To: design team
Subject: kick-off, neutral grounding resistor for 480 V plants

Process plants want to run on through a single earth fault while they trace it. They need a neutral grounding resistor in a ventilated enclosure, wired between earth and the neutral of a 480/277 V, 60 Hz wye transformer.

**Duty**
- Fault current can be set from 1 to 10 A in 1 A steps, within 10%. Any setting may run continuously.
- An electrician changes the setting with hand tools, with no loose pieces to drop inside.
- The unit must never open the neutral's path to earth by itself.
- Indoors, 40 C air, no fan. The hottest part of the resistor rises 375 K at most.

**Safety**
- No opening passes a 12.5 mm ball.
- Live parts withstand 2.5 kV to the case for 10 s.
- Every panel measures 0.1 ohm or less to the case earth.

**Installation**
- It stands on concrete or on existing steel frames, on four 3/8 in bolts at 673 x 343 mm.
- Cables come through 1/2 in trade conduit at either end, with lugs for M6 studs.
- Space: 850 mm long, 520 mm wide, 270 mm high, over everything that sticks out.
- Mass: 25 kg at most, since fitters carry it in.
- It travels by truck. Take 3 g in any direction.

**Business**
- 600 a year.
- Factory cost: 700 dollars, with dedicated tooling spread over the first year.

Materials, processes and suppliers are open.

## Design

**What 277 V and 10 A ask for**

At the top setting the unit gives off 277 x 10 = 2,770 W for as long as the fault lasts. At 1 A it must show 277 ohms, at 10 A 27.7 ohms. So this is a heater with fairly high resistance, in a box that has to breathe, stay closed to fingers and weigh under 25 kg. There is no fuse or cut-out, because either could open the neutral.

**Ten settings from four sections**

One long resistor with taps is the obvious scheme. But each stretch must carry the highest current that ever uses it, and adding the stretches up gives about 4,700 W of installed resistor. Parallel sections need only 2,770 W, since each always sees 277 V and its own current. Sections of 1, 2, 2 and 5 A add up to every whole number from 1 to 10.

**Wire, not grids**

A stamped stainless steel grid needs a strip of some 1 x 5 mm to carry itself. At 0.00072 ohm mm, the 1 A section alone would take 277 x 5 / 0.00072 = 1.9 million mm, or 76 kg. Wire on ceramic cores it is.

Iron-chromium-aluminium has 0.00145 ohm mm, a third more than nickel-chromium, and contains no nickel, which helps the cost. The 1 and 2 A sections have three elements in series and the 5 A section five: fourteen elements of 92, 185 and 277 W on one common core.

I hold the wire's surface load under 1.5 W/cm2. For a given resistance and power it falls with the cube of the diameter.
- 1 A: 0.4 mm wire gives 0.9. At 0.3 mm it would be 2.2.
- 2 A: 0.6 mm gives 1.1. At 0.5 mm it would be 1.9.
- 5 A: 277 W leaves a core of the same length, so temperature rules here. With 1.3 mm wire, 11.1 x 1.33 / 0.00145 = 10.1 m has 414 cm2 of surface, or 0.67 W/cm2.

Each wire is coiled into a 10 mm helix of 256, 296 or 362 loops, and the helix is wrapped nine times round the core.

**Fourteen elements in one layer**

Each element is 187 mm long and 51 mm across the coil, and the rows stand 73.5 mm apart. One element per row would make 14 x 73.5 = 1,029 mm, over the 850 mm limit. Three per row come to 561 mm, over the 520 mm width. A second tier would add 73.5 mm to a 237 mm height, over 270 mm, and would sit in air already heated by the first. So two elements share each of seven rods in a single layer, with the terminals at one end.

Air enters through the side covers and leaves through the lid. The side slots total 119,000 mm2. If the air leaves 55 K warmer, as I estimate, the flow is 2,770 / (1,005 x 55) = 0.05 kg/s, under 0.4 m/s through those slots. The perforated bottom admits air only on an open frame, so I count nothing for it.

**Ceramic that strays 3% in firing**

The cores are porcelain, with the groove and necks turned before firing. Their length can stray by 5.6 mm, so the rails bolt to the end panels through slots that give 4.8 mm; a 2 mm gap between the nuts takes the rest. Split washers at the core ends keep the stack tight when the steel rod grows more than the ceramic. The thinnest wall between a live band and the earthed rod is (30 - 9.5) / 2 = 10.25 mm.

The wire ends in an eye on a stainless band round the core's neck. A thin nut clamps the eye solidly to one ear, and the outer nut only draws the band shut. The wire joint therefore doesn't depend on the neck's fired size.

**Rails that would sway**

The bank weighs about 8 kg. A plain 3 mm rail is stiff upwards but limp sideways, so its lower edge is folded into an 18 mm ledge. I estimate 0.4 mm of sway for each g, and the ledge also carries the tap leads. Bare bands stay 13.7 mm from it.

**Changing the current without loose parts**

Three bought blocks with six M6 studs each hold the neutral bar, the taps and the earth bar. A tinned copper link joins each tap to the earth bar. It is forked at the tap and slotted at the earth stud: slacken two nuts, slide it 24 mm, tighten again. It then stands 7 mm clear of the tap's washer.

The lid mustn't bring loose parts either. Under plain nuts it would need washers, and a 2.5 mm washer on edge would drop through a 9.5 mm slot. So it has flange nuts without washers. A keeper riveted over each 26 mm flange holds the nut on the lid, while its hexagon turns in a 22 mm hole. The nuts lift the lid about 22 mm as they come off, so slacken both first, then undo them by turns. The flange nuts that support the lid from below stay on their bolts.

The glass-braided silicone leads are rated for 200 C and the terminal blocks for 150 C. I haven't shown that they stay below that, least of all the leads at the bands, so the heat run must measure both. The neutral leads cross under two of the three coolest elements and pass outside the windings.

**Sheet metal without dies of its own**

At 600 a year the cost aim doesn't carry press tools for panels. Lid, covers, screen, rails and end panels are turret-punched and folded. One 9.5 x 69.5 mm tool makes all 450 slots in the lid and covers, with webs of 2.8 mm or more in 1.5 mm sheet. The two end panels, in 2 mm sheet, are alike, and so are the two rails, in 3 mm. Weld nuts go in before the powder coat, which is masked where fasteners must earth a panel.

Links, bars and nut keepers are laser-cut, and the keepers are then folded. Only the bands, at 28 a unit or 16,800 a year, earn a stamping die. Rods, fasteners, mica washers and terminal blocks are bought.

**Order of assembly**

1. Spring the bands into the cores, weld in the terminal screws, wrap the coils and clamp their eyes.
2. Thread a mica washer and two elements on each rod, then nut the rods between the rails.
3. Bolt on one end panel, bring in the screen with its blocks, then add the other panel.
4. Fit the earth screw, links and leads, and tighten the terminals.
5. Measure each tap and test the insulation.
6. Screw on the side covers, rivet the nut keepers and the warning plate to the lid, nut it down and stick on the labels.

**Check against the brief**

- 1 to 10 A in 1 A steps: met, since 1, 2, 2 and 5 A add up to each. Continuous running isn't met while the rise below is missed.
- Within 10%: to be tested on every unit. Rounding to whole loops costs 0.2% at most.
- Setting change: met. Nothing comes off at the terminals, and the lid's two nuts come away with the lid.
- Never opens by itself: met as far as devices go, since it has no fuse, cut-out or switch. But the 1 and 2 A settings run on a single section, as the 5 A setting can too, and a broken wire would open it. It can't stop someone sliding all four links back, and there is no interlock. No wire is unbreakable, so the rating label calls for a monitor on the neutral that raises an alarm as soon as this path opens. An alarm doesn't keep the neutral earthed, so this need stays open: the buyer must say whether it will do, or whether every setting needs a second path and the links an interlock.
- 375 K rise: missed on my estimate. The top loops of the 5 A section come to about 385 K, give or take 10%, and up to 60 K more while the wire is bright. The 2 A section, at 335 K, could also pass the limit while bright. The 1 A section must give one element to the 5 A section, whose six then take 1,385 / 6 = 231 W each, and the wire must be oxidised except at its eyes, where the oxide would insulate the joint; the neutral leads then need a new crossing. Even if the rise falls in step with the watts, the 10% leaves 385 x 1.1 x 231 / 277 = 353 K, too near the limit to trust, so the first unit needs a heat run.
- 12.5 mm ball: met; the vent openings are 9.5 mm wide, and the widest seam, beside the bottom screen, opens to 10.5 mm with the screen's play.
- 2.5 kV: to be tested, with the case bond lifted.
- 0.1 ohm: to be tested.
- Floor bolts: met, four 11.1 mm holes at 673 x 343 mm, reached by a socket from above.
- Conduit and lugs: met, with four 22.2 mm knockouts at each end and a free M6 stud on each bar. The terminals are at one end, so a cable from the other end runs past the hot bank and must be rated for it; the temperature to specify has yet to come from the heat run.
- Space: met, 743 x 466 x 237 mm over screw heads and lid bolts.
- Mass: met, about 22 kg.
- 3 g: to be tested, chiefly for the porcelain and for the oxidised wire, which the furnace can make brittle.
- Cost: not costed. Before release, parts, labour and the band die spread over 600 units must be added up against the 700 dollars. Common cores, paired panels and rails, nickel-free wire and punched sheet serve it.

Also unsettled: the lid gets too hot to touch, and lid and covers are guards that nobody may stand on. A plate on the lid itself, riveted to the plain strip at the terminal end, warns against touching it and standing on it. I have yet to ask the buyer if a plate is enough where the unit will stand, or if it needs a barrier. The covers' cut edges are deburred but stay square.

**Wire that still runs too hot**

The model that follows doesn't have the sixth 5 A element, the oxidised wire or the new neutral crossing yet. The leads' route has to be laid out first, and all three hold up its release.

design.py (build123d, millimetres) builds the pieces and their assembly, and ends with product, the parts list, where each made piece names the folder of its shop programs. Its other words: joins: how the copies of a body hold; after: joints that move first; flexible: thin and springy; order: each copy with the way it comes from, and how far; yearly: how many are made in a year; spec: the ratings, loads, sizes and flows of such a product; harnesses: wires and cables with their ends, holds and runs, cut to length. Part 1 of 2:

FILE: design.py
"""Neutral grounding resistor, 277 V, in a ventilated indoor enclosure.

Fourteen wire-wound elements form four sections of 1, 2, 2 and 5 A. Each runs from the neutral bar
to a tap stud, and sliding links from the tap studs to the earth bar set any current from 1 to 10 A.
It has no fuse or cut-out, since either would leave the neutral unearthed.
"""
from math import asin, cos, degrees, pi, radians, sqrt

from build123d import *


# Enclosure; every bend has an inside radius of one thickness
LENGTH, PANEL_W, PANEL_H, PANEL_T = 735, 454, 174, 2
MID = PANEL_H / 2
TOP_FLANGE, SIDE_FLANGE, FOOT_FLANGE = 16, 28, 50  # a socket passes the top flange to every floor bolt and nut
PAD_W, PAD_REACH = 70, 38  # the top flange under the lid bolt
KNOCKOUT_D, KNOCKOUT_RISE, KNOCKOUT_GRID = 22.2, 1.6, (381, 102)  # for 1/2 in trade conduit
KNOCKOUT_CUT, KNOCKOUT_TAB = 0.1, 4
M5_HOLE, EARTH_GRID = 5.5, (300, 130)  # one of the four holes takes the earth screw
MOUNT_D, MOUNT_GRID = 11.1, (673, 343)  # 3/8 in floor bolts on 26.5 x 13.5 in
MOUNT_IN = (LENGTH - MOUNT_GRID[0]) / 2
LID_T, COVER_T, SCREEN_T, LIP = 1.5, 1.5, 1.5, 13
LID_W, END_SKIRT, SIDE_SKIRT, SEAM = 460, 39, 37, 1
HEIGHT = PANEL_H + END_SKIRT
NOTCH_W, NOTCH_H = 32, 2.5
LID_BOLT_IN, LID_BOLT_HOLE = 18.5, 14
VENT_L, VENT_W, VENT_PITCH, VENTS, GROUP_PITCH = 69.5, 9.5, 12.7, 5, 67.7
LID_GROUPS, SIDE_GROUPS = (9, 6), (9, 2)
SIDE_L, SIDE_H = 731, 168
SIDE_LIP_L, RELIEF_W, RELIEF_DEPTH = 674, 2, 5
SCREW_IN, SCREW_SPAN, SCREW_SLOT = 17, 128, (13, 7)
SCREEN_L, SCREEN_W, STUD_SPAN, EARTH_Y = 716, 412, 200, -55
SCREEN_HOLE, SCREEN_MOUNT_D = 7, 13
MESH_HOLE, MESH_PITCH, MESH_COUNT, MESH_X = (22, 9.5), (25.4, 12.7), (21, 30), -42
NAMEPLATE, WARNING_PLATE, PLATE_T, WARNING_DROP = (89, 51, 3), (89, 51, 1), 0.8, 5
RIVET_HOLE, RIVET_SPAN, SPARE_SPAN = 3.2, 80, 98
LID_PLATE, LID_PLATE_AT = (89, 51, 3), (335, 85)  # between the slots and the end skirt, as thick as the lid
RATING_LABEL, TEST_LABEL, LABEL_T, RATING_RISE, TEST_DROP = (76, 51, 3), (38, 16, 1), 0.25, 48, 55

# Rails and rods
RAIL_Y, RAIL_H, RAIL_T, RAIL_TAB = 204, 44, 3, 42
RAIL_L = LENGTH - 2 * PANEL_T
LEDGE_W, LEDGE_L = 18, 630  # stiffens the rail sideways and carries the tap leads
BOLT_GRID, BOLT_SQUARE = (353, 25.4), 7  # for DIN 603 M6 carriage bolts
BOLT_SLOT = (16, 7.5)  # sets the rails to the fired cores, whose length strays 3%
BOLT_IN = RAIL_Y - BOLT_GRID[0] / 2
RAIL_HOLE_D, RAIL_HOLE_X = 24, 192
ROD_L, ROD_SLOT, ROD_SLOTS, ROWS, ROW_PITCH = 440, (20, 9), 9, 7, 73.5
ROW_X = [(i - (ROD_SLOTS - 1) / 2) * ROW_PITCH for i in range(ROWS)]
GAP_X = [x + ROW_PITCH / 2 for x in ROW_X]
TIE_HOLE, TIE_DROP, TIE_HOLE_X = 5, 13, [side * GAP_X[row] for row in (0, 2, 3) for side in (1, -1)]

# Elements
CORE_L, CORE_D, COLLAR_L, NECK_L, NECK_D = 187, 38, 11, 15, 30
SHOULDER, COLLAR_R = 3.5, 1.5
CORE_BORE = 9.5
MICA = (8.4, 32, 0.5)  # between the two cores of a rod
WRAPS, WRAP_PITCH, WRAP_R, HELIX_D, GROOVE_D = 9, 12.7, 20.5, 10, 11
WRAP_GRIP = 0.2  # the wraps are so much tighter than the groove's floor, and press on it
WRAP_START, WRAP_ANGLE, OVERRUN = (CORE_L - WRAPS * WRAP_PITCH) / 2, 82, 0.01
STRIP_W, STRIP_T, BAND_BEND_R = 14, 0.8, 1
EAR_H, TAB_H, TAB_L, TERMINAL_X = 28, 40, 20, 13
# A thin nut between the ears clamps the wire's eye solidly to the tall ear. The outer nut only flattens its split washer,
# which keeps the band tight when it is hot; the 3 mm left between the ears take up the fired neck's girth
EAR_GAP, CLAMP_H, EYE_ANGLE = 8, 21.3, 270
INNER = COLLAR_L + NECK_L / 2  # the bands, from the core's end
OUTER = CORE_L - INNER
NEAR, FAR, CORE_END = (MICA[2] / 2 + z for z in (INNER, OUTER, CORE_L))  # from the middle of the rod
SHORT_PITCH, LINK_END, LINK_SLOT, CORNER_R = 2 * NEAR, 8, (8, 5.5), 2
SHORT_LINK_ROWS = (0, 2, 3, 5, 6)  # across the middle of a row
LONG_LINKS = ((0, -FAR), (1, FAR), (3, -FAR), (4, FAR), (5, -FAR))  # to the next row

# Ratings
VOLTS, RESISTIVITY = 277, 1.45e-3  # ohm mm, iron-chromium-aluminium
WIRE = {1: 0.4, 2: 0.6, 5: 1.3}  # diameter, by the section's amperes; fine wire gives the ohms in fewer loops
IN_SERIES = {1: 3, 2: 3, 5: 5}  # 92, 185 and 277 W an element
ROW_AMPS = {1: (2, 2, 2, 1, 5, 5, 5), -1: (2, 2, 2, 1, 1, 5, 5)}  # rear and front
# Amperes, then the neutral end and the tap end as (row, y of the band)
SECTIONS = ((2, (1, NEAR), (2, -FAR)), (2, (1, -NEAR), (0, FAR)), (1, (4, -NEAR), (3, FAR)), (5, (4, NEAR), (6, FAR)))
AMPS = sum(section[0] for section in SECTIONS)

# Bought terminal blocks with M6 studs for lugs with a 6.4 hole
POLES, POLE_PITCH, BLOCK_X, BLOCK_Y, TAP_PITCH = 6, 25.4, 262, 100, 40
BLOCK, BLOCK_FOOT, BLOCK_FIXING, FIXING_SLOT = (25, 152, 20), (25, 194, 8), 176, (9, 6)
POST_D, POST_L, SEAT_D, SEAT_RISE, SEAT_DEPTH = 6, 17, 14, 2, 10
BAR_W, BAR_HOLE, TAP_LINK_T, TAP_SLIDE = 16, 6.6, 1.5, 24  # slid back, a link stands 7 clear of its tap
BAR_L = (POLES - 1) * POLE_PITCH + BAR_W
POLE_Y = [(i - (POLES - 1) / 2) * POLE_PITCH for i in range(POLES)]
BLOCKS = ((BLOCK_X, -BLOCK_Y), (BLOCK_X, BLOCK_Y), (BLOCK_X + TAP_PITCH, BLOCK_Y))  # neutral, taps, earth
TAP_SLOTS = ((-TAP_PITCH / 2 - LINK_END, 2 * LINK_END + BAR_HOLE), ((TAP_PITCH - TAP_SLIDE) / 2, TAP_SLIDE + BAR_HOLE))  # fork and slide
STUD_D, LUG_T, DECK = 5, STRIP_T, PANEL_T + SCREEN_T
BAR_T = 1  # as thick as an M6 lug, so that a tap link lies level on both

# Fasteners by thread: across flats, head height, nut height; washers: bore, outside, thickness
HEX = {5: (8, 3.5, 4.7), 6: (10, 4, 5.2), 8: (13, 5.3, 6.8), 12: (18, 7.5, 10.8)}
THIN_NUT_H, FLANGE_NUT_H, NUT_FLANGE, WELD_FLANGE, WELD_HEAD = {5: 2.5, 8: 4}, 5, (11.8, 1), (15.5, 0.8), (12, 2)
LID_NUT_H, LID_NUT_FLANGE = 12, (26, 1.8)
# The keeper holds a lid nut by its flange, and is as thick as the lid
KEEPER_L, KEEPER_W, KEEPER_CROWN, KEEPER_RISE, KEEPER_HOLE, KEEPER_SPAN = 60, 30, 32, 3.5, 22, 50
WASHER = {5: (5.3, 10, 1), 6: (6.4, 18, 1.6), 8: (8.4, 16, 1.6)}
RAIL_WASHER, TAB_WASHER = (8.4, 24, 2), (5.6, 12.7, 1.2)
# Spring washers are drawn pressed flat, and teeth and weld pips are left off
SPLIT = {5: (5.1, 9.2, 1.2), 8: (8.1, 14.8, 2), 12: (12.2, 21, 2.5)}
CONE, WAVE_T = {5: (5.3, 11, 1.2), 6: (6.4, 14, 1.5)}, 0.5
ON_BASE = (Align.CENTER, Align.CENTER, Align.MIN)
HANGING = (Align.CENTER, Align.CENTER, Align.MAX)


def channel(plane, width, legs, length, t):
    """Sheet on z = 0 with two edges folded up; its section lies in the plane."""
    with BuildPart() as sheet:
        with BuildSketch(plane):
            with BuildLine():
                FilletPolyline((-width / 2, legs[0]), (-width / 2, 0), (width / 2, 0), (width / 2, legs[1]), radius=2 * t)
                offset(amount=t, side=Side.LEFT)
            make_face()
        extrude(amount=length / 2, both=True)
    return sheet.part


def vent_groups(columns, rows):
    """Middle and slot direction of each group of the basket-weave pattern."""
    return [((i - (columns - 1) / 2) * GROUP_PITCH, (j - (rows - 1) / 2) * GROUP_PITCH, 0 if (i + j) % 2 else 90)
            for i in range(columns) for j in range(rows)]


def cut_vents(groups):
    with Locations(*[Location((x, y), angle) for x, y, angle in vent_groups(*groups)]), GridLocations(0, VENT_PITCH, 1, VENTS):
        Box(VENT_L, VENT_W, 3 * LID_T, mode=Mode.SUBTRACT)


def knockout():
    """A slug that is sheared through and pushed outward, and hangs on one tab at its foot."""
    with BuildPart() as slug:
        with BuildSketch(Plane.XY.offset(-KNOCKOUT_RISE)):
            Circle(KNOCKOUT_D / 2)
            Rectangle(KNOCKOUT_TAB, KNOCKOUT_D, align=(Align.CENTER, Align.MAX), mode=Mode.INTERSECT)  # a square step for its bend
            Circle(KNOCKOUT_D / 2 - KNOCKOUT_CUT)
        extrude(amount=PANEL_T)
    return slug.part


def make_end_panel():
    with BuildPart() as panel:
        add(channel(Plane.XZ, PANEL_W, (SIDE_FLANGE, SIDE_FLANGE), PANEL_H - 4 * PANEL_T, PANEL_T))
        add(channel(Plane.YZ, PANEL_H, (FOOT_FLANGE, TOP_FLANGE), PANEL_W - 4 * PANEL_T, PANEL_T))
        with Locations((0, MID - PANEL_T / 2, TOP_FLANGE)):
            Box(PAD_W, PANEL_T, PAD_REACH - TOP_FLANGE, align=ON_BASE)
        with BuildSketch():
            with GridLocations(*KNOCKOUT_GRID, 2, 2):
                Circle(KNOCKOUT_D / 2)
            with GridLocations(*BOLT_GRID, 2, 2):
                Rectangle(BOLT_SQUARE, BOLT_SQUARE)
            with GridLocations(*EARTH_GRID, 2, 2):
                Circle(M5_HOLE / 2)
            for span in (RIVET_SPAN, SPARE_SPAN):
                with GridLocations(span, 0, 2, 1):
                    Circle(RIVET_HOLE / 2)
        extrude(amount=PANEL_T, mode=Mode.SUBTRACT)
        with GridLocations(*KNOCKOUT_GRID, 2, 2):
            add(knockout())
        # top flange
        with BuildSketch(Plane.XZ.offset(-MID)):
            with Locations((0, LID_BOLT_IN)):
                Circle(LID_BOLT_HOLE / 2)
        extrude(amount=PANEL_T, mode=Mode.SUBTRACT)
        # foot flange
        with BuildSketch(Plane.XZ.offset(MID)):
            with Locations((0, MOUNT_IN)):
                with GridLocations(MOUNT_GRID[1], 0, 2, 1):
                    Circle(MOUNT_D / 2)
                with Locations((STUD_SPAN / 2, 0), (-STUD_SPAN / 2, 0), (-EARTH_Y, 0)):
                    Circle(STUD_D / 2)
        extrude(amount=-PANEL_T, mode=Mode.SUBTRACT)
        # side flanges
        with BuildSketch(Plane.YZ):
            with Locations((0, SCREW_IN)), GridLocations(SCREW_SPAN, 0, 2, 1):
                Circle(M5_HOLE / 2)
        extrude(amount=PANEL_W / 2, both=True, mode=Mode.SUBTRACT)
    return panel.part


def make_lid():
    with BuildPart() as lid:
        add(channel(Plane.XZ, LENGTH, (END_SKIRT, END_SKIRT), LID_W - 4 * LID_T, LID_T))
        add(channel(Plane.YZ, LID_W, (SIDE_SKIRT, SIDE_SKIRT), LENGTH - 4 * LID_T, LID_T))
        # below the corner reliefs the skirts run on to an open seam
        with Locations((0, 0, 2 * LID_T)):
            with GridLocations(LENGTH - LID_T, 0, 2, 1):
                Box(LID_T, LID_W - 2 * (LID_T + SEAM), END_SKIRT - 2 * LID_T, align=ON_BASE)
            with GridLocations(0, LID_W - LID_T, 1, 2):
                Box(LENGTH - 2 * (LID_T + SEAM), LID_T, SIDE_SKIRT - 2 * LID_T, align=ON_BASE)
        with BuildSketch():
            with GridLocations(LENGTH - 2 * LID_BOLT_IN, KEEPER_SPAN, 2, 2):
                Circle(RIVET_HOLE / 2)
            with Locations(LID_PLATE_AT), GridLocations(0, RIVET_SPAN, 1, 2):
                Circle(RIVET_HOLE / 2)
            with GridLocations(LENGTH - 2 * LID_BOLT_IN, 0, 2, 1):
                Circle(LID_BOLT_HOLE / 2)
        extrude(amount=LID_T, mode=Mode.SUBTRACT)
        with Locations((0, 0, END_SKIRT)):
            Box(LENGTH, NOTCH_W, NOTCH_H, align=HANGING, mode=Mode.SUBTRACT)
        cut_vents(LID_GROUPS)
    return lid.part


def make_nut_keeper():
    """A bridge over the lid nut's flange; the hexagon stands out through its hole."""
    crown, root = KEEPER_CROWN / 2, KEEPER_CROWN / 2 + KEEPER_RISE
    with BuildPart() as keeper:
        with BuildSketch(Plane.XZ):
            with BuildLine():
                FilletPolyline((-KEEPER_L / 2, 0), (-root, 0), (-crown, KEEPER_RISE),
                               (crown, KEEPER_RISE), (root, 0), (KEEPER_L / 2, 0), radius=2 * LID_T)
                offset(amount=LID_T, side=Side.LEFT)
            make_face()
        extrude(amount=KEEPER_W / 2, both=True)
        with BuildSketch():
            Circle(KEEPER_HOLE / 2)
            with GridLocations(KEEPER_SPAN, 0, 2, 1):
                Circle(RIVET_HOLE / 2)
        extrude(amount=KEEPER_RISE + LID_T, mode=Mode.SUBTRACT)
    return keeper.part


def make_side_cover():
    with BuildPart() as cover:
        Box(SIDE_L, SIDE_H - 4 * COVER_T, COVER_T, align=ON_BASE)
        add(channel(Plane.YZ, SIDE_H, (LIP, LIP), SIDE_LIP_L, COVER_T))
        # beside the top lip the ends rise to the full height, parted from it by reliefs
        with Locations((0, SIDE_H / 2 - COVER_T)), GridLocations((SIDE_L + SIDE_LIP_L) / 2, 0, 2, 1):
            Box((SIDE_L - SIDE_LIP_L) / 2, 2 * COVER_T, COVER_T, align=ON_BASE)
        with Locations((0, SIDE_H / 2)), GridLocations(SIDE_LIP_L + RELIEF_W, 0, 2, 1):
            Box(RELIEF_W, 2 * RELIEF_DEPTH, COVER_T, align=ON_BASE, mode=Mode.SUBTRACT)
        with BuildSketch():
            with GridLocations(LENGTH - 2 * SCREW_IN, SCREW_SPAN, 2, 2):
                SlotOverall(*SCREW_SLOT, rotation=90)
        extrude(amount=COVER_T, mode=Mode.SUBTRACT)
        cut_vents(SIDE_GROUPS)
    return cover.part


def make_bottom_screen():
    with BuildPart() as screen:
        add(channel(Plane.YZ, SCREEN_W, (LIP, LIP), SCREEN_L, SCREEN_T))
        with BuildSketch():
            with GridLocations(*MOUNT_GRID, 2, 2):
                Circle(SCREEN_MOUNT_D / 2)
            with Locations(*GridLocations(MOUNT_GRID[0], STUD_SPAN, 2, 2), (MOUNT_GRID[0] / 2, EARTH_Y)):
                Circle(SCREEN_HOLE / 2)
            with Locations(*BLOCKS), GridLocations(0, BLOCK_FIXING, 1, 2):
                Circle(STUD_D / 2)
        extrude(amount=SCREEN_T, mode=Mode.SUBTRACT)
        with Locations((MESH_X, 0)), GridLocations(*MESH_PITCH, *MESH_COUNT):
            Box(*MESH_HOLE, 3 * SCREEN_T, mode=Mode.SUBTRACT)
    return screen.part


def make_rail():
    with BuildPart() as rail:
        add(channel(Plane.XZ, RAIL_L, (RAIL_TAB, RAIL_TAB), RAIL_H, RAIL_T))
        with BuildSketch(Plane.YZ):
            with BuildLine():
                foot = -RAIL_H / 2 - 2 * RAIL_T
                FilletPolyline((foot, LEDGE_W), (foot, 0), (0, 0), radius=2 * RAIL_T)
                offset(amount=RAIL_T, side=Side.LEFT)
            make_face()
        extrude(amount=LEDGE_L / 2, both=True)
        with BuildSketch():
            with GridLocations(ROW_PITCH, 0, ROD_SLOTS, 1):
                SlotOverall(*ROD_SLOT)
            with Locations(*[(x, -TIE_DROP) for x in TIE_HOLE_X]):
                Circle(TIE_HOLE / 2)
            with GridLocations(2 * RAIL_HOLE_X, 0, 2, 1):
                Circle(RAIL_HOLE_D / 2)
        extrude(amount=RAIL_T, mode=Mode.SUBTRACT)
        with BuildSketch(Plane.YZ):
            with Locations((0, BOLT_IN)), GridLocations(BOLT_GRID[1], 0, 2, 1):
                Rectangle(*BOLT_SLOT, rotation=90)
        extrude(amount=RAIL_L / 2, both=True, mode=Mode.SUBTRACT)
    return rail.part


def flat(length, width, corner, t, holes=(), d=0):
    """A round-cornered blank with holes of one size."""
    with BuildPart() as blank:
        with BuildSketch():
            RectangleRounded(length, width, corner)
            if holes:
                with Locations(*holes):
                    Circle(d / 2, mode=Mode.SUBTRACT)
        extrude(amount=t)
    return blank.part


def make_nameplate():
    return flat(*NAMEPLATE, PLATE_T, [(side * RIVET_SPAN / 2, 0) for side in (1, -1)], RIVET_HOLE)


def make_warning_plate():
    return flat(*WARNING_PLATE, PLATE_T, [(side * RIVET_SPAN / 2, WARNING_DROP) for side in (1, -1)], RIVET_HOLE)


def make_lid_plate():
    return flat(*LID_PLATE, LID_T, [(side * RIVET_SPAN / 2, 0) for side in (1, -1)], RIVET_HOLE)


def make_rating_label():
    return flat(*RATING_LABEL, LABEL_T)


def make_test_label():
    return flat(*TEST_LABEL, LABEL_T)


def make_bus_bar():
    return flat(BAR_W, BAR_L, CORNER_R, BAR_T, [(0, y) for y in POLE_Y], BAR_HOLE)


def link_slots(pitch):
    return [(side * pitch / 2, LINK_SLOT[0]) for side in (1, -1)]


def link(pitch, width, t, slots, slot_w):
    """A strap with slots along it, each given by its middle and its length."""
    with BuildPart() as strap:
        with BuildSketch():
            RectangleRounded(pitch + 2 * LINK_END, width, CORNER_R)
            for x, length in slots:
                with Locations((x, 0)):
                    SlotOverall(length, slot_w, mode=Mode.SUBTRACT)
        extrude(amount=t)
    return strap.part


def make_short_link():
    return link(SHORT_PITCH, STRIP_W, STRIP_T, link_slots(SHORT_PITCH), LINK_SLOT[1])


def make_long_link():
    return link(ROW_PITCH, STRIP_W, STRIP_T, link_slots(ROW_PITCH), LINK_SLOT[1])


def make_tap_link():
    return link(TAP_PITCH, BAR_W, TAP_LINK_T, TAP_SLOTS, BAR_HOLE)


def make_core():
    groove_r = WRAP_R + WRAP_GRIP + (GROOVE_D - HELIX_D) / 2
    with BuildPart() as groove:
        with BuildLine():
            Helix(WRAP_PITCH, WRAP_PITCH, groove_r)
        with BuildSketch(Plane.XZ):
            with Locations((groove_r, 0)):
                Circle(GROOVE_D / 2)
        sweep(is_frenet=True)
    with BuildPart() as core:
        with BuildSketch(Plane.XZ) as section:
            with Locations((CORE_BORE / 2, 0)):
                Rectangle((CORE_D - CORE_BORE) / 2, CORE_L, align=Align.MIN)
            with Locations((CORE_D / 2, INNER), (CORE_D / 2, OUTER)):
                Rectangle(CORE_D - NECK_D, NECK_L, mode=Mode.SUBTRACT)
            rims = section.vertices().group_by(Axis.X)[-1].sort_by(Axis.Y)
            chamfer(rims[2:4], SHOULDER)
            fillet(rims[:2] + rims[-2:], COLLAR_R)
        revolve(axis=Axis.Z)
        # the groove runs on for one and a half turns, out into each neck
        with Locations(*[Location((0, 0, WRAP_START + (i - 1.5) * WRAP_PITCH), WRAP_ANGLE + 180) for i in range(WRAPS + 3)]):
            add(groove.part, mode=Mode.SUBTRACT)
    return core.part


def loop_radius(amps):
    return (HELIX_D - WIRE[amps]) / 2


def coil_loops(amps):
    """Loops of the fine helix that give one element its share of the section's ohms."""
    ohms = VOLTS / amps / IN_SERIES[amps]
    wound = ohms * pi * WIRE[amps] ** 2 / 4 / RESISTIVITY - (OUTER - INNER)
    return round(sqrt(wound ** 2 - (2 * pi * (WRAP_R + loop_radius(amps)) * WRAPS) ** 2) / (2 * pi * loop_radius(amps)))


def tail(amps):
    """The x and y at which both ends of the wire leave the helix and run along the tall ears."""
    x = (EAR_GAP - WIRE[amps]) / 2
    return x, sqrt((WRAP_R + loop_radius(amps)) ** 2 - x ** 2)


def make_coil(amps):
    """One length of round wire: a fine helix that is stretched into the groove, with an eye for each band's screw."""
    # like a spring, the fine helix is drawn as the plain tube that it fills
    x, y = tail(amps)
    with BuildPart() as wrap:
        with BuildLine():
            Helix(WRAP_PITCH, (WRAPS + 2 * OVERRUN) * WRAP_PITCH, WRAP_R)
        with BuildSketch(Plane.XZ):
            with Locations(Location((WRAP_R, 0), 180)):
                Circle(HELIX_D / 2)
                Circle(HELIX_D / 2 - WIRE[amps], mode=Mode.SUBTRACT)
        sweep(is_frenet=True)
    with BuildPart() as coil:
        with BuildLine(Plane.YZ.offset(x)):
            Line((y, WRAP_START - 1), (y, INNER))
            CenterArc((CLAMP_H, INNER), y - CLAMP_H, 0, -EYE_ANGLE)
        with BuildSketch(Plane((x, y, WRAP_START - 1))):
            Circle(WIRE[amps] / 2)
        sweep()
        mirror(about=Plane.XY.offset(CORE_L / 2))
        with Locations(Location((0, 0, WRAP_START - OVERRUN * WRAP_PITCH), WRAP_ANGLE - OVERRUN * 360)):
            add(wrap.part)
    return coil.part


def band_path():
    """From the short ear's tip to the tab's: straight length, then bend angle and inside radius."""
    reach = STRIP_T + BAND_BEND_R
    lean = degrees(asin((EAR_GAP / 2 + reach) / (NECK_D / 2 + reach)))
    root = (NECK_D / 2 + reach) * cos(radians(lean))
    return [(EAR_H - root, lean - 90, BAND_BEND_R), (0, 360 - 2 * lean, NECK_D / 2), (0, lean - 90, BAND_BEND_R),
            (TAB_H - reach - root, -90, BAND_BEND_R), (TAB_L - EAR_GAP / 2 - reach, 0, 0)]


def make_terminal_band():
    with BuildPart() as band:
        with BuildLine():
            at, way = Vector(-(EAR_GAP + STRIP_T) / 2, EAR_H), Vector(0, -1)
            tip = Plane(at, x_dir=(1, 0, 0), z_dir=way)
            for straight, angle, radius in band_path():
                if straight:
                    at = Line(at, at + way * straight) @ 1
                if angle:
                    bend = JernArc(at, way, radius + STRIP_T / 2, angle)
                    at, way = bend @ 1, bend % 1
        with BuildSketch(tip):
            Rectangle(STRIP_T, STRIP_W)
        sweep()
        with Locations(Location((0, CLAMP_H, 0), (0, 90, 0)), Location((TERMINAL_X, TAB_H, 0), (90, 0, 0))):
            Cylinder(M5_HOLE / 2, EAR_GAP + 4 * STRIP_T, mode=Mode.SUBTRACT)
    return band.part


def make_terminal_block():
    with BuildPart() as block:
        for width, length, height in (BLOCK_FOOT, BLOCK):
            with BuildSketch():
                RectangleRounded(width, length, 2 * CORNER_R)
            extrude(amount=height)
        with BuildSketch():
            with GridLocations(0, BLOCK_FIXING, 1, 2):
                SlotOverall(*FIXING_SLOT, rotation=90)
        extrude(amount=BLOCK_FOOT[2], mode=Mode.SUBTRACT)
        with Locations((0, 0, BLOCK[2])), GridLocations(0, POLE_PITCH, 1, POLES):
            Hole(SEAT_D / 2, SEAT_DEPTH)
    return block.part


def make_terminal_stud():
    """Moulded into the block; lug and bar are clamped on its brass seat, not on the plastic."""
    with BuildPart() as stud:
        Cylinder(SEAT_D / 2, SEAT_RISE + SEAT_DEPTH, align=HANGING)
        Cylinder(POST_D / 2, POST_L, align=ON_BASE)
    return stud.part


def hexagon(flats, height):
    with BuildPart() as prism:
        Cylinder(0.6 * flats, height, align=ON_BASE)
        chamfer(prism.edges().filter_by(GeomType.CIRCLE), 0.11 * flats)
        with BuildSketch():
            RegularPolygon(flats / 2, 6, major_radius=False)
        extrude(amount=height, mode=Mode.INTERSECT)
    return prism.part


def make_bolt(d, length):
    with BuildPart() as bolt:
        add(hexagon(*HEX[d][:2]))
        Cylinder(d / 2, length, align=HANGING)
    return bolt.part


def make_nut(d, height=None):
    with BuildPart() as nut:
        add(hexagon(HEX[d][0], height or HEX[d][2]))
        Hole(d / 2)
    return nut.part


def make_flange_nut(flange, d=5, height=FLANGE_NUT_H):
    with BuildPart() as nut:
        add(make_nut(d, height))
        add(make_washer(d, *flange))
    return nut.part


def make_weld_screw(d, length):
    with BuildPart() as screw:
        Cylinder(WELD_HEAD[0] / 2, WELD_HEAD[1], align=ON_BASE)
        Cylinder(d / 2, length, align=HANGING)
    return screw.part


def make_washer(bore, outside, t, split=0):
    with BuildPart() as washer:
        Cylinder(outside / 2, t, align=ON_BASE)
        Hole(bore / 2)
        if split:
            Box(outside, split, t, align=Align.MIN, mode=Mode.SUBTRACT)
    return washer.part


def make_rod(d, length, align):
    with BuildPart() as rod:
        Cylinder(d / 2, length, align=align)
    return rod.part


def make_slotted_screw(d, length):
    flats, head, _ = HEX[d]
    with BuildPart() as screw:
        add(hexagon(flats, head + 1))
        Cylinder(0.65 * flats, 1.2, align=ON_BASE)
        Cylinder(d / 2, length, align=HANGING)
        with Locations((0, 0, head + 1)):
            Box(1.4, flats, 2, align=HANGING, mode=Mode.SUBTRACT)
    return screw.part


def dome(d, height):
    radius = (d ** 2 / 4 + height ** 2) / (2 * height)
    with BuildPart() as head:
        with Locations((0, 0, height - radius)):
            Sphere(radius)
        split(bisect_by=Plane.XY)
    return head.part


def make_carriage_bolt():
    with BuildPart() as bolt:
        add(dome(16, 3.5))
        Box(6.4, 6.4, 4, align=HANGING)
        Cylinder(3, 16, align=HANGING)
    return bolt.part


def make_rivet(grip=PLATE_T + PANEL_T):
    with BuildPart() as rivet:
        Cylinder(1.5, grip, align=HANGING)
        with Locations(Location(), Location((0, 0, -grip), (180, 0, 0))):
            add(dome(5.2, 1.8))
    return rivet.part


def grid(x_span, y_span):
    return [Pos(x * x_span / 2, y * y_span / 2) for x in (1, -1) for y in (1, -1)]


def up(z):
    return Pos(0, 0, z)


def rated(amps):
    return [at for at, rating in zip(ELEMENTS, ELEMENT_AMPS) if rating == amps]

# Seats. On panels, covers and rails z points into the box; on fasteners' seats it points to the nut
FLIP, ACROSS = Rot(180, 0, 0), Rot(0, 0, 90)
ENDS = [Rot(0, 0, a) * Plane.YZ.location * Pos(0, MID, -LENGTH / 2) for a in (180, 0)]
SIDES = [Pos(0, s * (PANEL_W / 2 + COVER_T), MID) * Rot(s * 90, 0, 0) * Rot(0, 0, 90 - s * 90) for s in (1, -1)]
RAILS = [Rot(0, 0, a) * Location((0, RAIL_Y, MID), (90, 0, 0)) for a in (0, 180)]
RAIL_BOLTS = [end * at for end in ENDS for at in grid(*BOLT_GRID)]
LID_BOLTS = [Pos(s * (LENGTH / 2 - LID_BOLT_IN), 0) * ACROSS for s in (1, -1)]
LID = up(HEIGHT) * FLIP
LID_RIVETS = [*grid(LENGTH - 2 * LID_BOLT_IN, KEEPER_SPAN),
              *[Pos(LID_PLATE_AT[0], LID_PLATE_AT[1] + s * RIVET_SPAN / 2) for s in (1, -1)]]
EARTH_SCREW = ENDS[0] * grid(*EARTH_GRID)[-1]
WELD_NUTS = [end * Location((s * (PANEL_W / 2 - PANEL_T), y * SCREW_SPAN / 2, SCREW_IN), (0, -s * 90, 0))
             for end in ENDS for s in (1, -1) for y in (1, -1)]
SCREEN_STUDS, EARTH_STUD = grid(MOUNT_GRID[0], STUD_SPAN), Pos(MOUNT_GRID[0] / 2, EARTH_Y)
BOND_LUG = EARTH_STUD * up(DECK + FLANGE_NUT_H)
ROD_ENDS = [Location((x, 0, MID), (-s * 90, 0, 0)) for s in (1, -1) for x in ROW_X]
ELEMENTS = [Location((x, y, MID), (90, 0, 0)) for y in (CORE_END, CORE_L - CORE_END) for x in ROW_X]
ELEMENT_AMPS = ROW_AMPS[1] + ROW_AMPS[-1]
BANDS = [element * up(z) for element in ELEMENTS for z in (INNER, OUTER)]
CLAMPS = [band * Pos(0, CLAMP_H) * Rot(0, -90, 0) for band in BANDS]
EYES = [at * up(WIRE[ELEMENT_AMPS[i // 2]] - EAR_GAP / 2) for i, at in enumerate(CLAMPS)]
TAB_Z, EAR_OUT = MID + TAB_H, EAR_GAP / 2 + STRIP_T
TERMINALS = [Pos(band.position.X + TERMINAL_X, band.position.Y, TAB_Z) for band in BANDS]
BLOCK_STUDS = [Pos(x, y + s * BLOCK_FIXING / 2) for x, y in BLOCKS for s in (1, -1)]
# Each block's studs count from the middle of the box: the first takes the case bond, the next four the sections, the last the installer's cable
NEUTRAL, TAPS, EARTH = ([Pos(x, y + pole, DECK + BLOCK[2] + SEAT_RISE) for pole in (POLE_Y if y > 0 else POLE_Y[::-1])] for x, y in BLOCKS)
POSTS = NEUTRAL + TAPS + EARTH
# Bars, lugs and links lie face to face; the washers and nut go on top of each stack
STACKS = [at * up(height) for at, height in zip(POSTS, [BAR_T, *[2 * BAR_T] * 4, BAR_T, 0, *[BAR_T + TAP_LINK_T] * 4, 0,
                                                        2 * BAR_T, *[BAR_T + TAP_LINK_T] * 4, BAR_T])]

if __name__ == "__main__":
    panel, cover, rail, core, band = make_end_panel(), make_side_cover(), make_rail(), make_core(), make_terminal_band()
    bar, short_link, long_link, tap_link = make_bus_bar(), make_short_link(), make_long_link(), make_tap_link()
    block, post = make_terminal_block(), make_terminal_stud()
    coil = {amps: make_coil(amps) for amps in WIRE}
    nut, thin_nut = {d: make_nut(d) for d in HEX}, {d: make_nut(d, height) for d, height in THIN_NUT_H.items()}
    washer, cone = {d: make_washer(*WASHER[d]) for d in WASHER}, {d: make_washer(*CONE[d]) for d in CONE}
    lock = {d: make_washer(*SPLIT[d], split=1) for d in SPLIT}
    wave = {d: make_washer(WASHER[d][0], 2 * d, WAVE_T) for d in (5, 6)}
    rail_washer, tab_washer, mica = make_washer(*RAIL_WASHER), make_washer(*TAB_WASHER), make_washer(*MICA)
    flange_nut, weld_nut = make_flange_nut(NUT_FLANGE), make_flange_nut(WELD_FLANGE)
    lid_nut, keeper, lid_rivet = make_flange_nut(LID_NUT_FLANGE, 12, LID_NUT_H), make_nut_keeper(), make_rivet(2 * LID_T)
    clamp_screw, terminal_screw, lid_bolt = make_bolt(5, 25), make_weld_screw(5, 12), make_bolt(12, 65)
    rod, stud, short_stud = make_rod(8, ROD_L, HANGING), make_rod(STUD_D, 18, ON_BASE), make_rod(STUD_D, 12, ON_BASE)
    slotted_screw, carriage_bolt, rivet = make_slotted_screw(5, 10), make_carriage_bolt(), make_rivet()
    assembly = Compound(children=[
        *[at * panel for at in ENDS],  # End panel
        LID * make_lid(),  # Lid-1
        LID * Pos(*LID_PLATE_AT, -LID_T) * ACROSS * make_lid_plate(),  # Lid plate-1
        *[at * up(HEIGHT) * keeper for at in LID_BOLTS],  # Nut keeper
        *[LID * at * up(LID_T) * lid_rivet for at in LID_RIVETS],  # Lid rivet
        *[at * cover for at in SIDES],  # Side cover
        up(PANEL_T) * make_bottom_screen(),  # Bottom screen-1
        *[at * rail for at in RAILS],  # Rail
        ENDS[1] * up(-PLATE_T) * make_nameplate(),  # Nameplate-1
        ENDS[0] * Pos(0, -WARNING_DROP, -PLATE_T) * make_warning_plate(),  # Warning plate-1
        ENDS[0] * Pos(0, RATING_RISE, -LABEL_T) * make_rating_label(),  # Rating label-1
        ENDS[0] * Pos(0, -TEST_DROP, -LABEL_T) * make_test_label(),  # Test label-1
        *[end * Pos(s * RIVET_SPAN / 2, 0, PANEL_T) * rivet for end in ENDS for s in (1, -1)],  # Rivet
        EARTH_SCREW * FLIP * slotted_screw,  # Earth screw-1
        EARTH_SCREW * up(PANEL_T) * weld_nut,  # Earth weld nut-1
        EARTH_STUD * stud,  # Earth stud-1
        BOND_LUG * up(LUG_T) * tab_washer,  # Earth washer-1
        BOND_LUG * up(LUG_T + TAB_WASHER[2]) * cone[5],  # Earth spring washer-1
        BOND_LUG * up(LUG_T + TAB_WASHER[2] + CONE[5][2]) * nut[5],  # Earth nut-1
        *[at * weld_nut for at in WELD_NUTS],  # Weld nut
        *[side * at * FLIP * slotted_screw for side in SIDES for at in grid(LENGTH - 2 * SCREW_IN, SCREW_SPAN)],  # Cover screw
        *[at * FLIP * carriage_bolt for at in RAIL_BOLTS],  # Carriage bolt
        *[at * up(PANEL_T + RAIL_T) * washer[6] for at in RAIL_BOLTS],  # Carriage washer
        *[at * up(PANEL_T + RAIL_T + WASHER[6][2]) * wave[6] for at in RAIL_BOLTS],  # Carriage spring washer
        *[at * up(PANEL_T + RAIL_T + WASHER[6][2] + WAVE_T) * nut[6] for at in RAIL_BOLTS],  # Carriage nut
        *[at * up(PANEL_H - PANEL_T) * FLIP * lid_bolt for at in LID_BOLTS],  # Lid bolt
        *[at * up(PANEL_H + SPLIT[12][2]) * nut[12] for at in LID_BOLTS],  # Bolt nut
        *[at * up(HEIGHT - LID_T) * FLIP * lid_nut for at in LID_BOLTS],  # Support nut
        *[at * up(PANEL_H) * lock[12] for at in LID_BOLTS],  # Lock washer
        *[at * up(HEIGHT) * lid_nut for at in LID_BOLTS],  # Lid nut
        *[at * short_stud for at in SCREEN_STUDS],  # Screen stud
        *[at * up(DECK) * flange_nut for at in [*SCREEN_STUDS, EARTH_STUD]],  # Screen nut
        *[at * up(ROD_L / 2) * rod for at in ROD_ENDS[:ROWS]],  # Rod
        *[at * up(-MICA[2] / 2) * mica for at in ROD_ENDS[:ROWS]],  # Mica washer
        *[at * up(CORE_END) * washer[8] for at in ROD_ENDS],  # Core washer
        *[at * up(CORE_END + WASHER[8][2]) * lock[8] for at in ROD_ENDS],  # Core spring washer
        *[at * up(CORE_END + WASHER[8][2] + SPLIT[8][2]) * thin_nut[8] for at in ROD_ENDS],  # Core nut
        *[at * up(RAIL_Y - RAIL_T - THIN_NUT_H[8]) * thin_nut[8] for at in ROD_ENDS],  # Jam nut
        *[at * up(RAIL_Y) * rail_washer for at in ROD_ENDS],  # Rod washer
        *[at * up(RAIL_Y + RAIL_WASHER[2]) * lock[8] for at in ROD_ENDS],  # Rod lock washer
        *[at * up(RAIL_Y + RAIL_WASHER[2] + SPLIT[8][2]) * nut[8] for at in ROD_ENDS],  # Rod nut
        *[at * core for at in ELEMENTS],  # Core
        *[at * coil[1] for at in rated(1)],  # Coil 1A
        *[at * coil[2] for at in rated(2)],  # Coil 2A
        *[at * coil[5] for at in rated(5)],  # Coil 5A
        *[at * band for at in BANDS],  # Terminal band
        *[at * up(-EAR_OUT - CONE[5][2]) * FLIP * clamp_screw for at in CLAMPS],  # Clamp screw
        *[at * up(-EAR_OUT) * FLIP * cone[5] for at in CLAMPS],  # Eye spring washer
        *[at * washer[5] for at in EYES],  # Eye washer
        *[at * up(WASHER[5][2]) * thin_nut[5] for at in EYES],  # Eye nut
        *[at * up(EAR_OUT) * lock[5] for at in CLAMPS],  # Clamp spring washer
        *[at * up(EAR_OUT + SPLIT[5][2]) * nut[5] for at in CLAMPS],  # Clamp nut
        *[at * up(-STRIP_T) * FLIP * terminal_screw for at in TERMINALS],  # Terminal screw
        *[Pos(ROW_X[row] + TERMINAL_X, 0, TAB_Z) * ACROSS * short_link for row in SHORT_LINK_ROWS],  # Short link
        *[Pos(GAP_X[row] + TERMINAL_X, y, TAB_Z) * long_link for row, y in LONG_LINKS],  # Long link
        *[at * up(STRIP_T) * tab_washer for at in TERMINALS],  # Terminal washer
        *[at * up(STRIP_T + TAB_WASHER[2]) * cone[5] for at in TERMINALS],  # Terminal spring washer
        *[at * up(STRIP_T + TAB_WASHER[2] + CONE[5][2]) * nut[5] for at in TERMINALS],  # Terminal nut
        *[Pos(x, y, DECK) * block for x, y in BLOCKS],  # Terminal block
        *[at * post for at in POSTS],  # Terminal stud
        *[Pos(x, y, DECK + BLOCK[2] + SEAT_RISE) * bar for x, y in BLOCKS[::2]],  # Bus bar
        *[at * Pos(TAP_PITCH / 2, 0, BAR_T) * tap_link for at in TAPS[1:-1]],  # Tap link
        *[at * washer[6] for at in STACKS],  # Stud washer
        *[at * up(WASHER[6][2]) * cone[6] for at in STACKS],  # Stud spring washer
        *[at * up(WASHER[6][2] + CONE[6][2]) * nut[6] for at in STACKS],  # Stud nut
        *[at * up(PANEL_T) * stud for at in BLOCK_STUDS],  # Fixing stud
        *[at * up(DECK + BLOCK_FOOT[2]) * washer[5] for at in BLOCK_STUDS],  # Fixing washer
        *[at * up(DECK + BLOCK_FOOT[2] + WASHER[5][2]) * wave[5] for at in BLOCK_STUDS],  # Fixing spring washer
        *[at * up(DECK + BLOCK_FOOT[2] + WASHER[5][2] + WAVE_T) * nut[5] for at in BLOCK_STUDS],  # Fixing nut
    ])

ABOVE, BELOW, RIGHT, LEFT = [0, 0, 1], [0, 0, -1], [1, 0, 0], [-1, 0, 0]
COILS = [f"Coil {amps}A-{ELEMENT_AMPS[:i].count(amps) + 1}" for i, amps in enumerate(ELEMENT_AMPS)]
HALVES = ((0, 1), (1, -1))  # batch of copies, and the side that it is on


def batch(name, count=1, index=0):
    return [f"{name}-{index * count + i + 1}" for i in range(count)]


def put(name, count, index, way, travel=30):
    return {"put": batch(name, count, index), "from": way, "travel": travel}


def group(name, steps, *path):
    return [{"group": name, "steps": steps}, {"put": ["@" + name], "path": path}]


def element_steps(i):
    count = 2 * ROWS
    return [{"put": batch("Core", ROWS, i)},
            {"put": batch("Terminal band", count, i), "in_place": "opened"}, put("Terminal screw", count, i, BELOW, 14),
            {"put": COILS[i * ROWS:(i + 1) * ROWS], "in_place": "wound"},
            *[put(name, count, i, way) for way, names in ((ABOVE, ("Eye washer", "Eye nut")), (RIGHT, ("Eye spring washer", "Clamp screw")),
                                                          (LEFT, ("Clamp spring washer", "Clamp nut"))) for name in names]]


def bank_steps(i, side):
    way = [0, side, 0]
    return [*group(f"elements {i + 1}", element_steps(i), [0, side * ROD_L, 0]),
            *[put(name, ROWS, i, way, 35) for name in ("Core washer", "Core spring washer", "Core nut", "Jam nut")],
            put("Rail", 1, i, way, 60), *[put(name, ROWS, i, way) for name in ("Rod washer", "Rod lock washer", "Rod nut")]]


def end_steps(i, side):
    outside, inside = [side, 0, 0], [-side, 0, 0]
    earthing = [put("Earth weld nut", 1, 0, inside, 60), put("Earth stud", 1, 0, BELOW)] if i == 0 else []
    fitted = [{"put": batch("End panel", 1, i)}, put("Weld nut", 4, i, inside, 60), *earthing, put("Screen stud", 2, i, BELOW),
              put(("Warning plate", "Nameplate")[i], 1, 0, outside), put("Rivet", 2, i, outside),
              put("Lid bolt", 1, i, BELOW, 70), put("Lock washer", 1, i, ABOVE, 70), put("Bolt nut", 1, i, ABOVE, 70),
              put("Support nut", 1, i, ABOVE, 45)]
    past_flange = [[-side * 15, 0, 0], [0, 0, 50], [-side * 25, 0, 0], [0, 0, 150]]
    return [*group(f"end {i + 1}", fitted, [0, 0, -17], [side * 70, 0, 0]), put("Carriage bolt", 4, i, outside),
            *[{"put": batch(name, 4, i), "path": past_flange} for name in ("Carriage washer", "Carriage spring washer", "Carriage nut")]]


def floor_steps():
    return [{"put": ["Bottom screen-1"]}, put("Fixing stud", len(BLOCK_STUDS), 0, BELOW),
            *[{"put": batch("Terminal block", 1, i) + batch("Terminal stud", POLES, i), "from": ABOVE, "travel": 30} for i in range(len(BLOCKS))],
            *[put(name, len(BLOCK_STUDS), 0, ABOVE) for name in ("Fixing washer", "Fixing spring washer", "Fixing nut")],
            put("Bus bar", 2, 0, ABOVE)]


LEAD = "AWG14 silicone glass braid 600 V"
FRONT, REAR = [0, -1, 0], [0, 1, 0]


def band_lug(row, y, out):
    at = Vector(ROW_X[row] + TERMINAL_X, y, TAB_Z)
    screw = min(range(len(TERMINALS)), key=lambda i: (TERMINALS[i].position - at).length)
    return {"on": f"Terminal screw-{screw + 1}", "by": "ring M5 uninsulated", "at": at, "out": out, "row": ABOVE}


def stud_lug(post, under, out=LEFT):
    return {"on": f"Terminal stud-{POSTS.index(post) + 1}", "by": "ring M6 uninsulated", "at": (post * up(under)).position, "out": out, "row": ABOVE}


def on_screen(column, row, rise):
    """A place over the mesh, counted in holes from its middle."""
    return [MESH_X + column * MESH_PITCH[0], row * MESH_PITCH[1], DECK + rise]


def screen_tie(column, row, along, rise):
    return {"tie": "Bottom screen-1", "at": on_screen(column, row, rise), "along": along}


def rail_tie(i, x):
    """Through a hole in the rail and round its ledge."""
    return {"tie": f"Rail-{i + 1}", "at": [x, HALVES[i][1] * (RAIL_Y - LEDGE_W / 2), MID - RAIL_H / 2 + 1], "along": RIGHT}


def off_ledge(side, tie, length, to):
    """A lead arches over the ledge's cut edge, in a sleeve."""
    return {"via": [tie, length, [RAIL_HOLE_X + LEDGE_W, side * (RAIL_Y - LEDGE_W), MID - TIE_DROP], to], "cover": "braid"}


def neutral_harness():
    """Each pair of leads drops in one sleeve between the bare collars, crosses under the two coolest elements, and passes outside the windings."""
    ends = {f"band{i}": band_lug(row, y, RIGHT if i < 3 else LEFT) for i, (_, (row, y), _) in enumerate(SECTIONS, 1)}
    ends |= {f"stud{i}": stud_lug(post, BAR_T) for i, post in enumerate(NEUTRAL[1:-1], 1)}
    holds = {"pair1": {"at": [GAP_X[1], 0, MID], "along": BELOW}, "pair2": {"at": [GAP_X[3], 0, MID], "along": BELOW},
             "mid1": screen_tie(-4, 0, RIGHT, 4), "mid2": screen_tie(-2, 0, RIGHT, 4), "fork": {"at": on_screen(0.5, -1.5, 9), "along": FRONT},
             **{f"cross{i}": screen_tie(0.5, row, FRONT, 5.5) for i, row in enumerate((-3.5, -10.5), 1)},
             **{f"side{i}": screen_tie(column, -14, RIGHT, 5.5) for i, column in enumerate((2, 5, 8), 1)}}
    runs = [*[[f"band{i}", length, f"pair{(i + 1) // 2}"] for i, length in enumerate((56, 56, 67, 67), 1)],
            {"via": ["pair1", 100, "mid1", 51, "mid2", 70, "fork", 26, "cross1", 90, "cross2", 66, "side1", 77, "side2", 77, "side3"], "cover": "braid"},
            {"via": ["pair2", 87, "fork"], "cover": "braid"},
            *[["side3", length, f"stud{i}"] for i, length in enumerate((160, 138, 118, 110), 1)]]
    return {"name": "Neutral", "after": "Short link-1", "ends": ends, "holds": holds, "runs": runs,
            "wires": [["N", f"band{i}.1", f"stud{i}.1", LEAD + " black", amps] for i, (amps, _, _) in enumerate(SECTIONS, 1)]}


def tap_harness(name, numbers, holds, runs):
    """Each lead leaves its band outward, away from the winding, and lies on the rail's ledge."""
    ends, wires = {}, []
    for i in numbers:
        amps, _, (row, y) = SECTIONS[i - 1]
        ends |= {f"band{i}": band_lug(row, y, [1, y / FAR, 0]), f"stud{i}": stud_lug(TAPS[i], 0)}
        wires.append([f"Tap{i}", f"band{i}.1", f"stud{i}.1", LEAD + " black", amps])
    return {"name": name, "after": "Short link-1", "ends": ends, "holds": holds, "runs": runs, "wires": wires}


GREY, ZINC, STAINLESS = "#9fadb3 paint", "zinc steel", "stainless steel"
A2 = {"material": "stainless steel 304", "finish": STAINLESS}
STUD_BLOCK = "stud terminal block, 6 poles M6, 600 V 60 A, phenolic 150 C"
product = {
    "name": "Neutral grounding resistor",
    "yearly": 600,
    "pieces": {
        # The grey is a powder coat, masked under every head, washer, nut flange and rail tab, so that its own fasteners earth each panel
        "End panel": {"folder": "end_panel", "material": "steel DC01", "finish": GREY},
        "Lid": {"folder": "lid", "material": "steel DC01", "finish": GREY},
        "Side cover": {"folder": "side_cover", "material": "steel DC01", "finish": GREY},
        "Bottom screen": {"folder": "bottom_screen", "material": "steel DC01", "finish": GREY},
        "Rail": {"folder": "rail", "material": "galvanised steel DX51D", "finish": ZINC},
        "Nameplate": {"folder": "nameplate", "material": "aluminium 5052-H32", "finish": "#a08868 paint"},
        "Warning plate": {"folder": "warning_plate", "material": "aluminium 5052-H32", "finish": "white paint"},
        "Lid plate": {"folder": "lid_plate", "material": "aluminium 5052-H32", "finish": "white paint"},
        "Nut keeper": {"folder": "nut_keeper", **A2},
        "Rating label": {"folder": "rating_label", "material": "polyester film", "finish": "#c8ccd2 plastic"},
        "Test label": {"folder": "test_label", "material": "polyester film", "finish": "white plastic"},
        "Core": {"folder": "core", "material": "porcelain", "finish": "#dcc9a0 glaze"},
        **{f"Coil {amps}A": {"folder": f"coil_{amps}a", "material": "kanthal FeCrAl", "finish": STAINLESS, "flexible": True} for amps in WIRE},
        "Terminal band": {"folder": "terminal_band", "material": "stainless steel 304", "finish": STAINLESS, "flexible": True},
        "Short link": {"folder": "short_link", "material": "stainless steel 304", "finish": STAINLESS},
        "Long link": {"folder": "long_link", "material": "stainless steel 304", "finish": STAINLESS},
        "Bus bar": {"folder": "bus_bar", "material": "copper ETP", "finish": "tin"},
        "Tap link": {"folder": "tap_link", "material": "copper ETP", "finish": "tin"},
        "Terminal block": {"bought": STUD_BLOCK, "material": "bakelite", "finish": "black plastic"},
        "Terminal stud": {"bought": STUD_BLOCK, "material": "brass", "finish": "nickel",
                          "threads": [{"male": True, "d": POST_D, "pitch": 1, "from": [0, 0, 0], "to": [0, 0, POST_L]}]},
        "Mica washer": {"bought": "mica washer 8.4 x 32 x 0.5", "material": "mica sheet", "finish": "#b8b0a0 paint"},
        "Rivet": {"bought": f"RIVET 3x{PLATE_T + PANEL_T}"},
        "Earth screw": {"bought": "earth screw M5x10, slotted hex washer head, serrated", "material": "steel", "finish": "#14805a paint",
                        "threads": [{"male": True, "d": 5, "pitch": 0.8, "from": [0, 0, 0], "to": [0, 0, -10]}]},
        "Cover screw": {"bought": "slotted hex washer head screw M5x10, serrated", "material": "steel", "finish": ZINC,
                        "threads": [{"male": True, "d": 5, "pitch": 0.8, "from": [0, 0, 0], "to": [0, 0, -10]}]},
        "Carriage bolt": {"bought": "carriage bolt DIN 603 M6x16", **A2,
                          "threads": [{"male": True, "d": 6, "pitch": 1, "from": [0, 0, -4], "to": [0, 0, -16]}]},
        **{f"{use} washer": {"bought": "large washer ISO 7093 M6", "material": "steel", "finish": ZINC} for use in ("Carriage", "Stud")},
        "Rod washer": {"bought": "large washer ISO 7093 M8", "material": "steel", "finish": ZINC},
        "Lid rivet": {"bought": "RIVET 3x3"},
        "Lock washer": {"bought": "split lock washer DIN 127 M12", "material": "steel", "finish": ZINC},
        **{name: {"bought": "split lock washer DIN 127 M8", **A2} for name in ("Core spring washer", "Rod lock washer")},
        "Clamp spring washer": {"bought": "split lock washer DIN 127 M5", **A2},
        **{f"{use} spring washer": {"bought": "conical spring washer DIN 6796 M5", **A2} for use in ("Eye", "Terminal", "Earth")},
        "Stud spring washer": {"bought": "conical spring washer DIN 6796 M6", **A2},
        **{f"{use} washer": {"bought": "flat washer No. 10 SAE", **A2} for use in ("Terminal", "Earth")},
        **{name: {"bought": bought, "material": "steel", "finish": finish,
                  "threads": [{"male": False, "d": 5, "pitch": 0.8, "from": [0, 0, 0], "to": [0, 0, FLANGE_NUT_H]}]}
           for names, bought, finish in ((("Weld nut", "Earth weld nut"), "flange weld nut ISO 21670 M5", GREY),
                                         (("Screen nut",), "serrated flange nut DIN 6923 M5", ZINC)) for name in names},
        "Carriage spring washer": {"bought": "DIN137 M6", **A2},
        "Carriage nut": {"bought": "ISO4032 M6"},
        "Lid bolt": {"bought": "ISO4017 M12x65"},
        "Rod": {"bought": f"ROD M8x{ROD_L}"},
        "Core washer": {"bought": "ISO7089 M8"},
        **{name: {"bought": "ISO4035 M8"} for name in ("Core nut", "Jam nut")},
        "Clamp screw": {"bought": "ISO4017 M5x25", **A2},
        "Eye washer": {"bought": "ISO7089 M5", **A2},
        "Eye nut": {"bought": "ISO4035 M5", **A2},
        "Terminal screw": {"bought": "weld screw DIN 34817 M5x12", **A2,
                           "threads": [{"male": True, "d": 5, "pitch": 0.8, "from": [0, 0, -2], "to": [0, 0, -12]}]},
        "Screen stud": {"bought": "STUD M5x12"},
        "Bolt nut": {"bought": "ISO4032 M12"},
        **{name: {"bought": "serrated flange nut DIN 6923 M12", "material": "steel", "finish": ZINC,
                  "threads": [{"male": False, "d": 12, "pitch": 1.75, "from": [0, 0, 0], "to": [0, 0, LID_NUT_H]}]}
           for name in ("Support nut", "Lid nut")},
        "Rod nut": {"bought": "ISO4032 M8"},
        "Stud nut": {"bought": "ISO4032 M6"},
        **{name: {"bought": "ISO4032 M5"} for name in ("Earth nut", "Fixing nut")},
        **{name: {"bought": "ISO4032 M5", **A2} for name in ("Clamp nut", "Terminal nut")},
        "Fixing washer": {"bought": "ISO7089 M5"},
        "Fixing spring washer": {"bought": "DIN137 M5", **A2},
        **{name: {"bought": "STUD M5x18"} for name in ("Earth stud", "Fixing stud")},
    },
    "joins": [
        ["Rating label-1", "End panel-1", "glue"], ["Test label-1", "End panel-1", "glue"],  # self-adhesive
        # The studs are self-clinching: the sheet flows round a ribbed flush head and into a groove, which are not drawn
        *[[stud, f"End panel-{i + 1}", "press"] for i in (0, 1) for stud in batch("Screen stud", 2, i)],
        ["Earth stud-1", "End panel-1", "press"],
        *[[stud, "Bottom screen-1", "press"] for stud in batch("Fixing stud", len(BLOCK_STUDS))],
        *[[nut, f"End panel-{i + 1}", "weld"] for i in (0, 1) for nut in batch("Weld nut", 4, i)],  # projection welds, before the coat
        ["Earth weld nut-1", "End panel-1", "weld"],
        *[[band, f"Core-{i + 1}", "clamp"] for i in range(len(ELEMENTS)) for band in batch("Terminal band", 2, i)],
        *[[f"Terminal screw-{i + 1}", f"Terminal band-{i + 1}", "weld"] for i in range(len(BANDS))],  # projection welds
    ],
    "order": [
        {"put": batch("Rod", ROWS)}, put("Mica washer", ROWS, 0, REAR, ROD_L),
        *[step for half in HALVES for step in bank_steps(*half)],
        *end_steps(*HALVES[0]),
        *group("floor", floor_steps(), [0, 0, 17], [-60, 0, 0], [0, 0, -100]),
        *end_steps(*HALVES[1]),
        put("Screen nut", len(SCREEN_STUDS) + 1, 0, ABOVE, PANEL_H), put("Earth screw", 1, 0, RIGHT),
        put("Long link", len(LONG_LINKS), 0, ABOVE), put("Short link", len(SHORT_LINK_ROWS), 0, ABOVE), put("Tap link", len(SECTIONS), 0, ABOVE),
        *[put(f"{use} {name}", count, 0, ABOVE, PANEL_H) for use, count in (("Terminal", len(TERMINALS)), ("Stud", len(STACKS)), ("Earth", 1))
          for name in ("washer", "spring washer", "nut")],
        *[put(name, count, i, [0, side, 0]) for i, side in HALVES for name, count in (("Side cover", 1), ("Cover screw", 4))],
        *group("lid", [{"put": ["Lid-1"]}, put("Lid nut", 2, 0, ABOVE), put("Nut keeper", 2, 0, ABOVE), put("Lid plate", 1, 0, ABOVE),
                       put("Lid rivet", len(LID_RIVETS), 0, ABOVE)], [0, 0, 70]),
        put("Rating label", 1, 0, RIGHT), put("Test label", 1, 0, RIGHT),
    ],
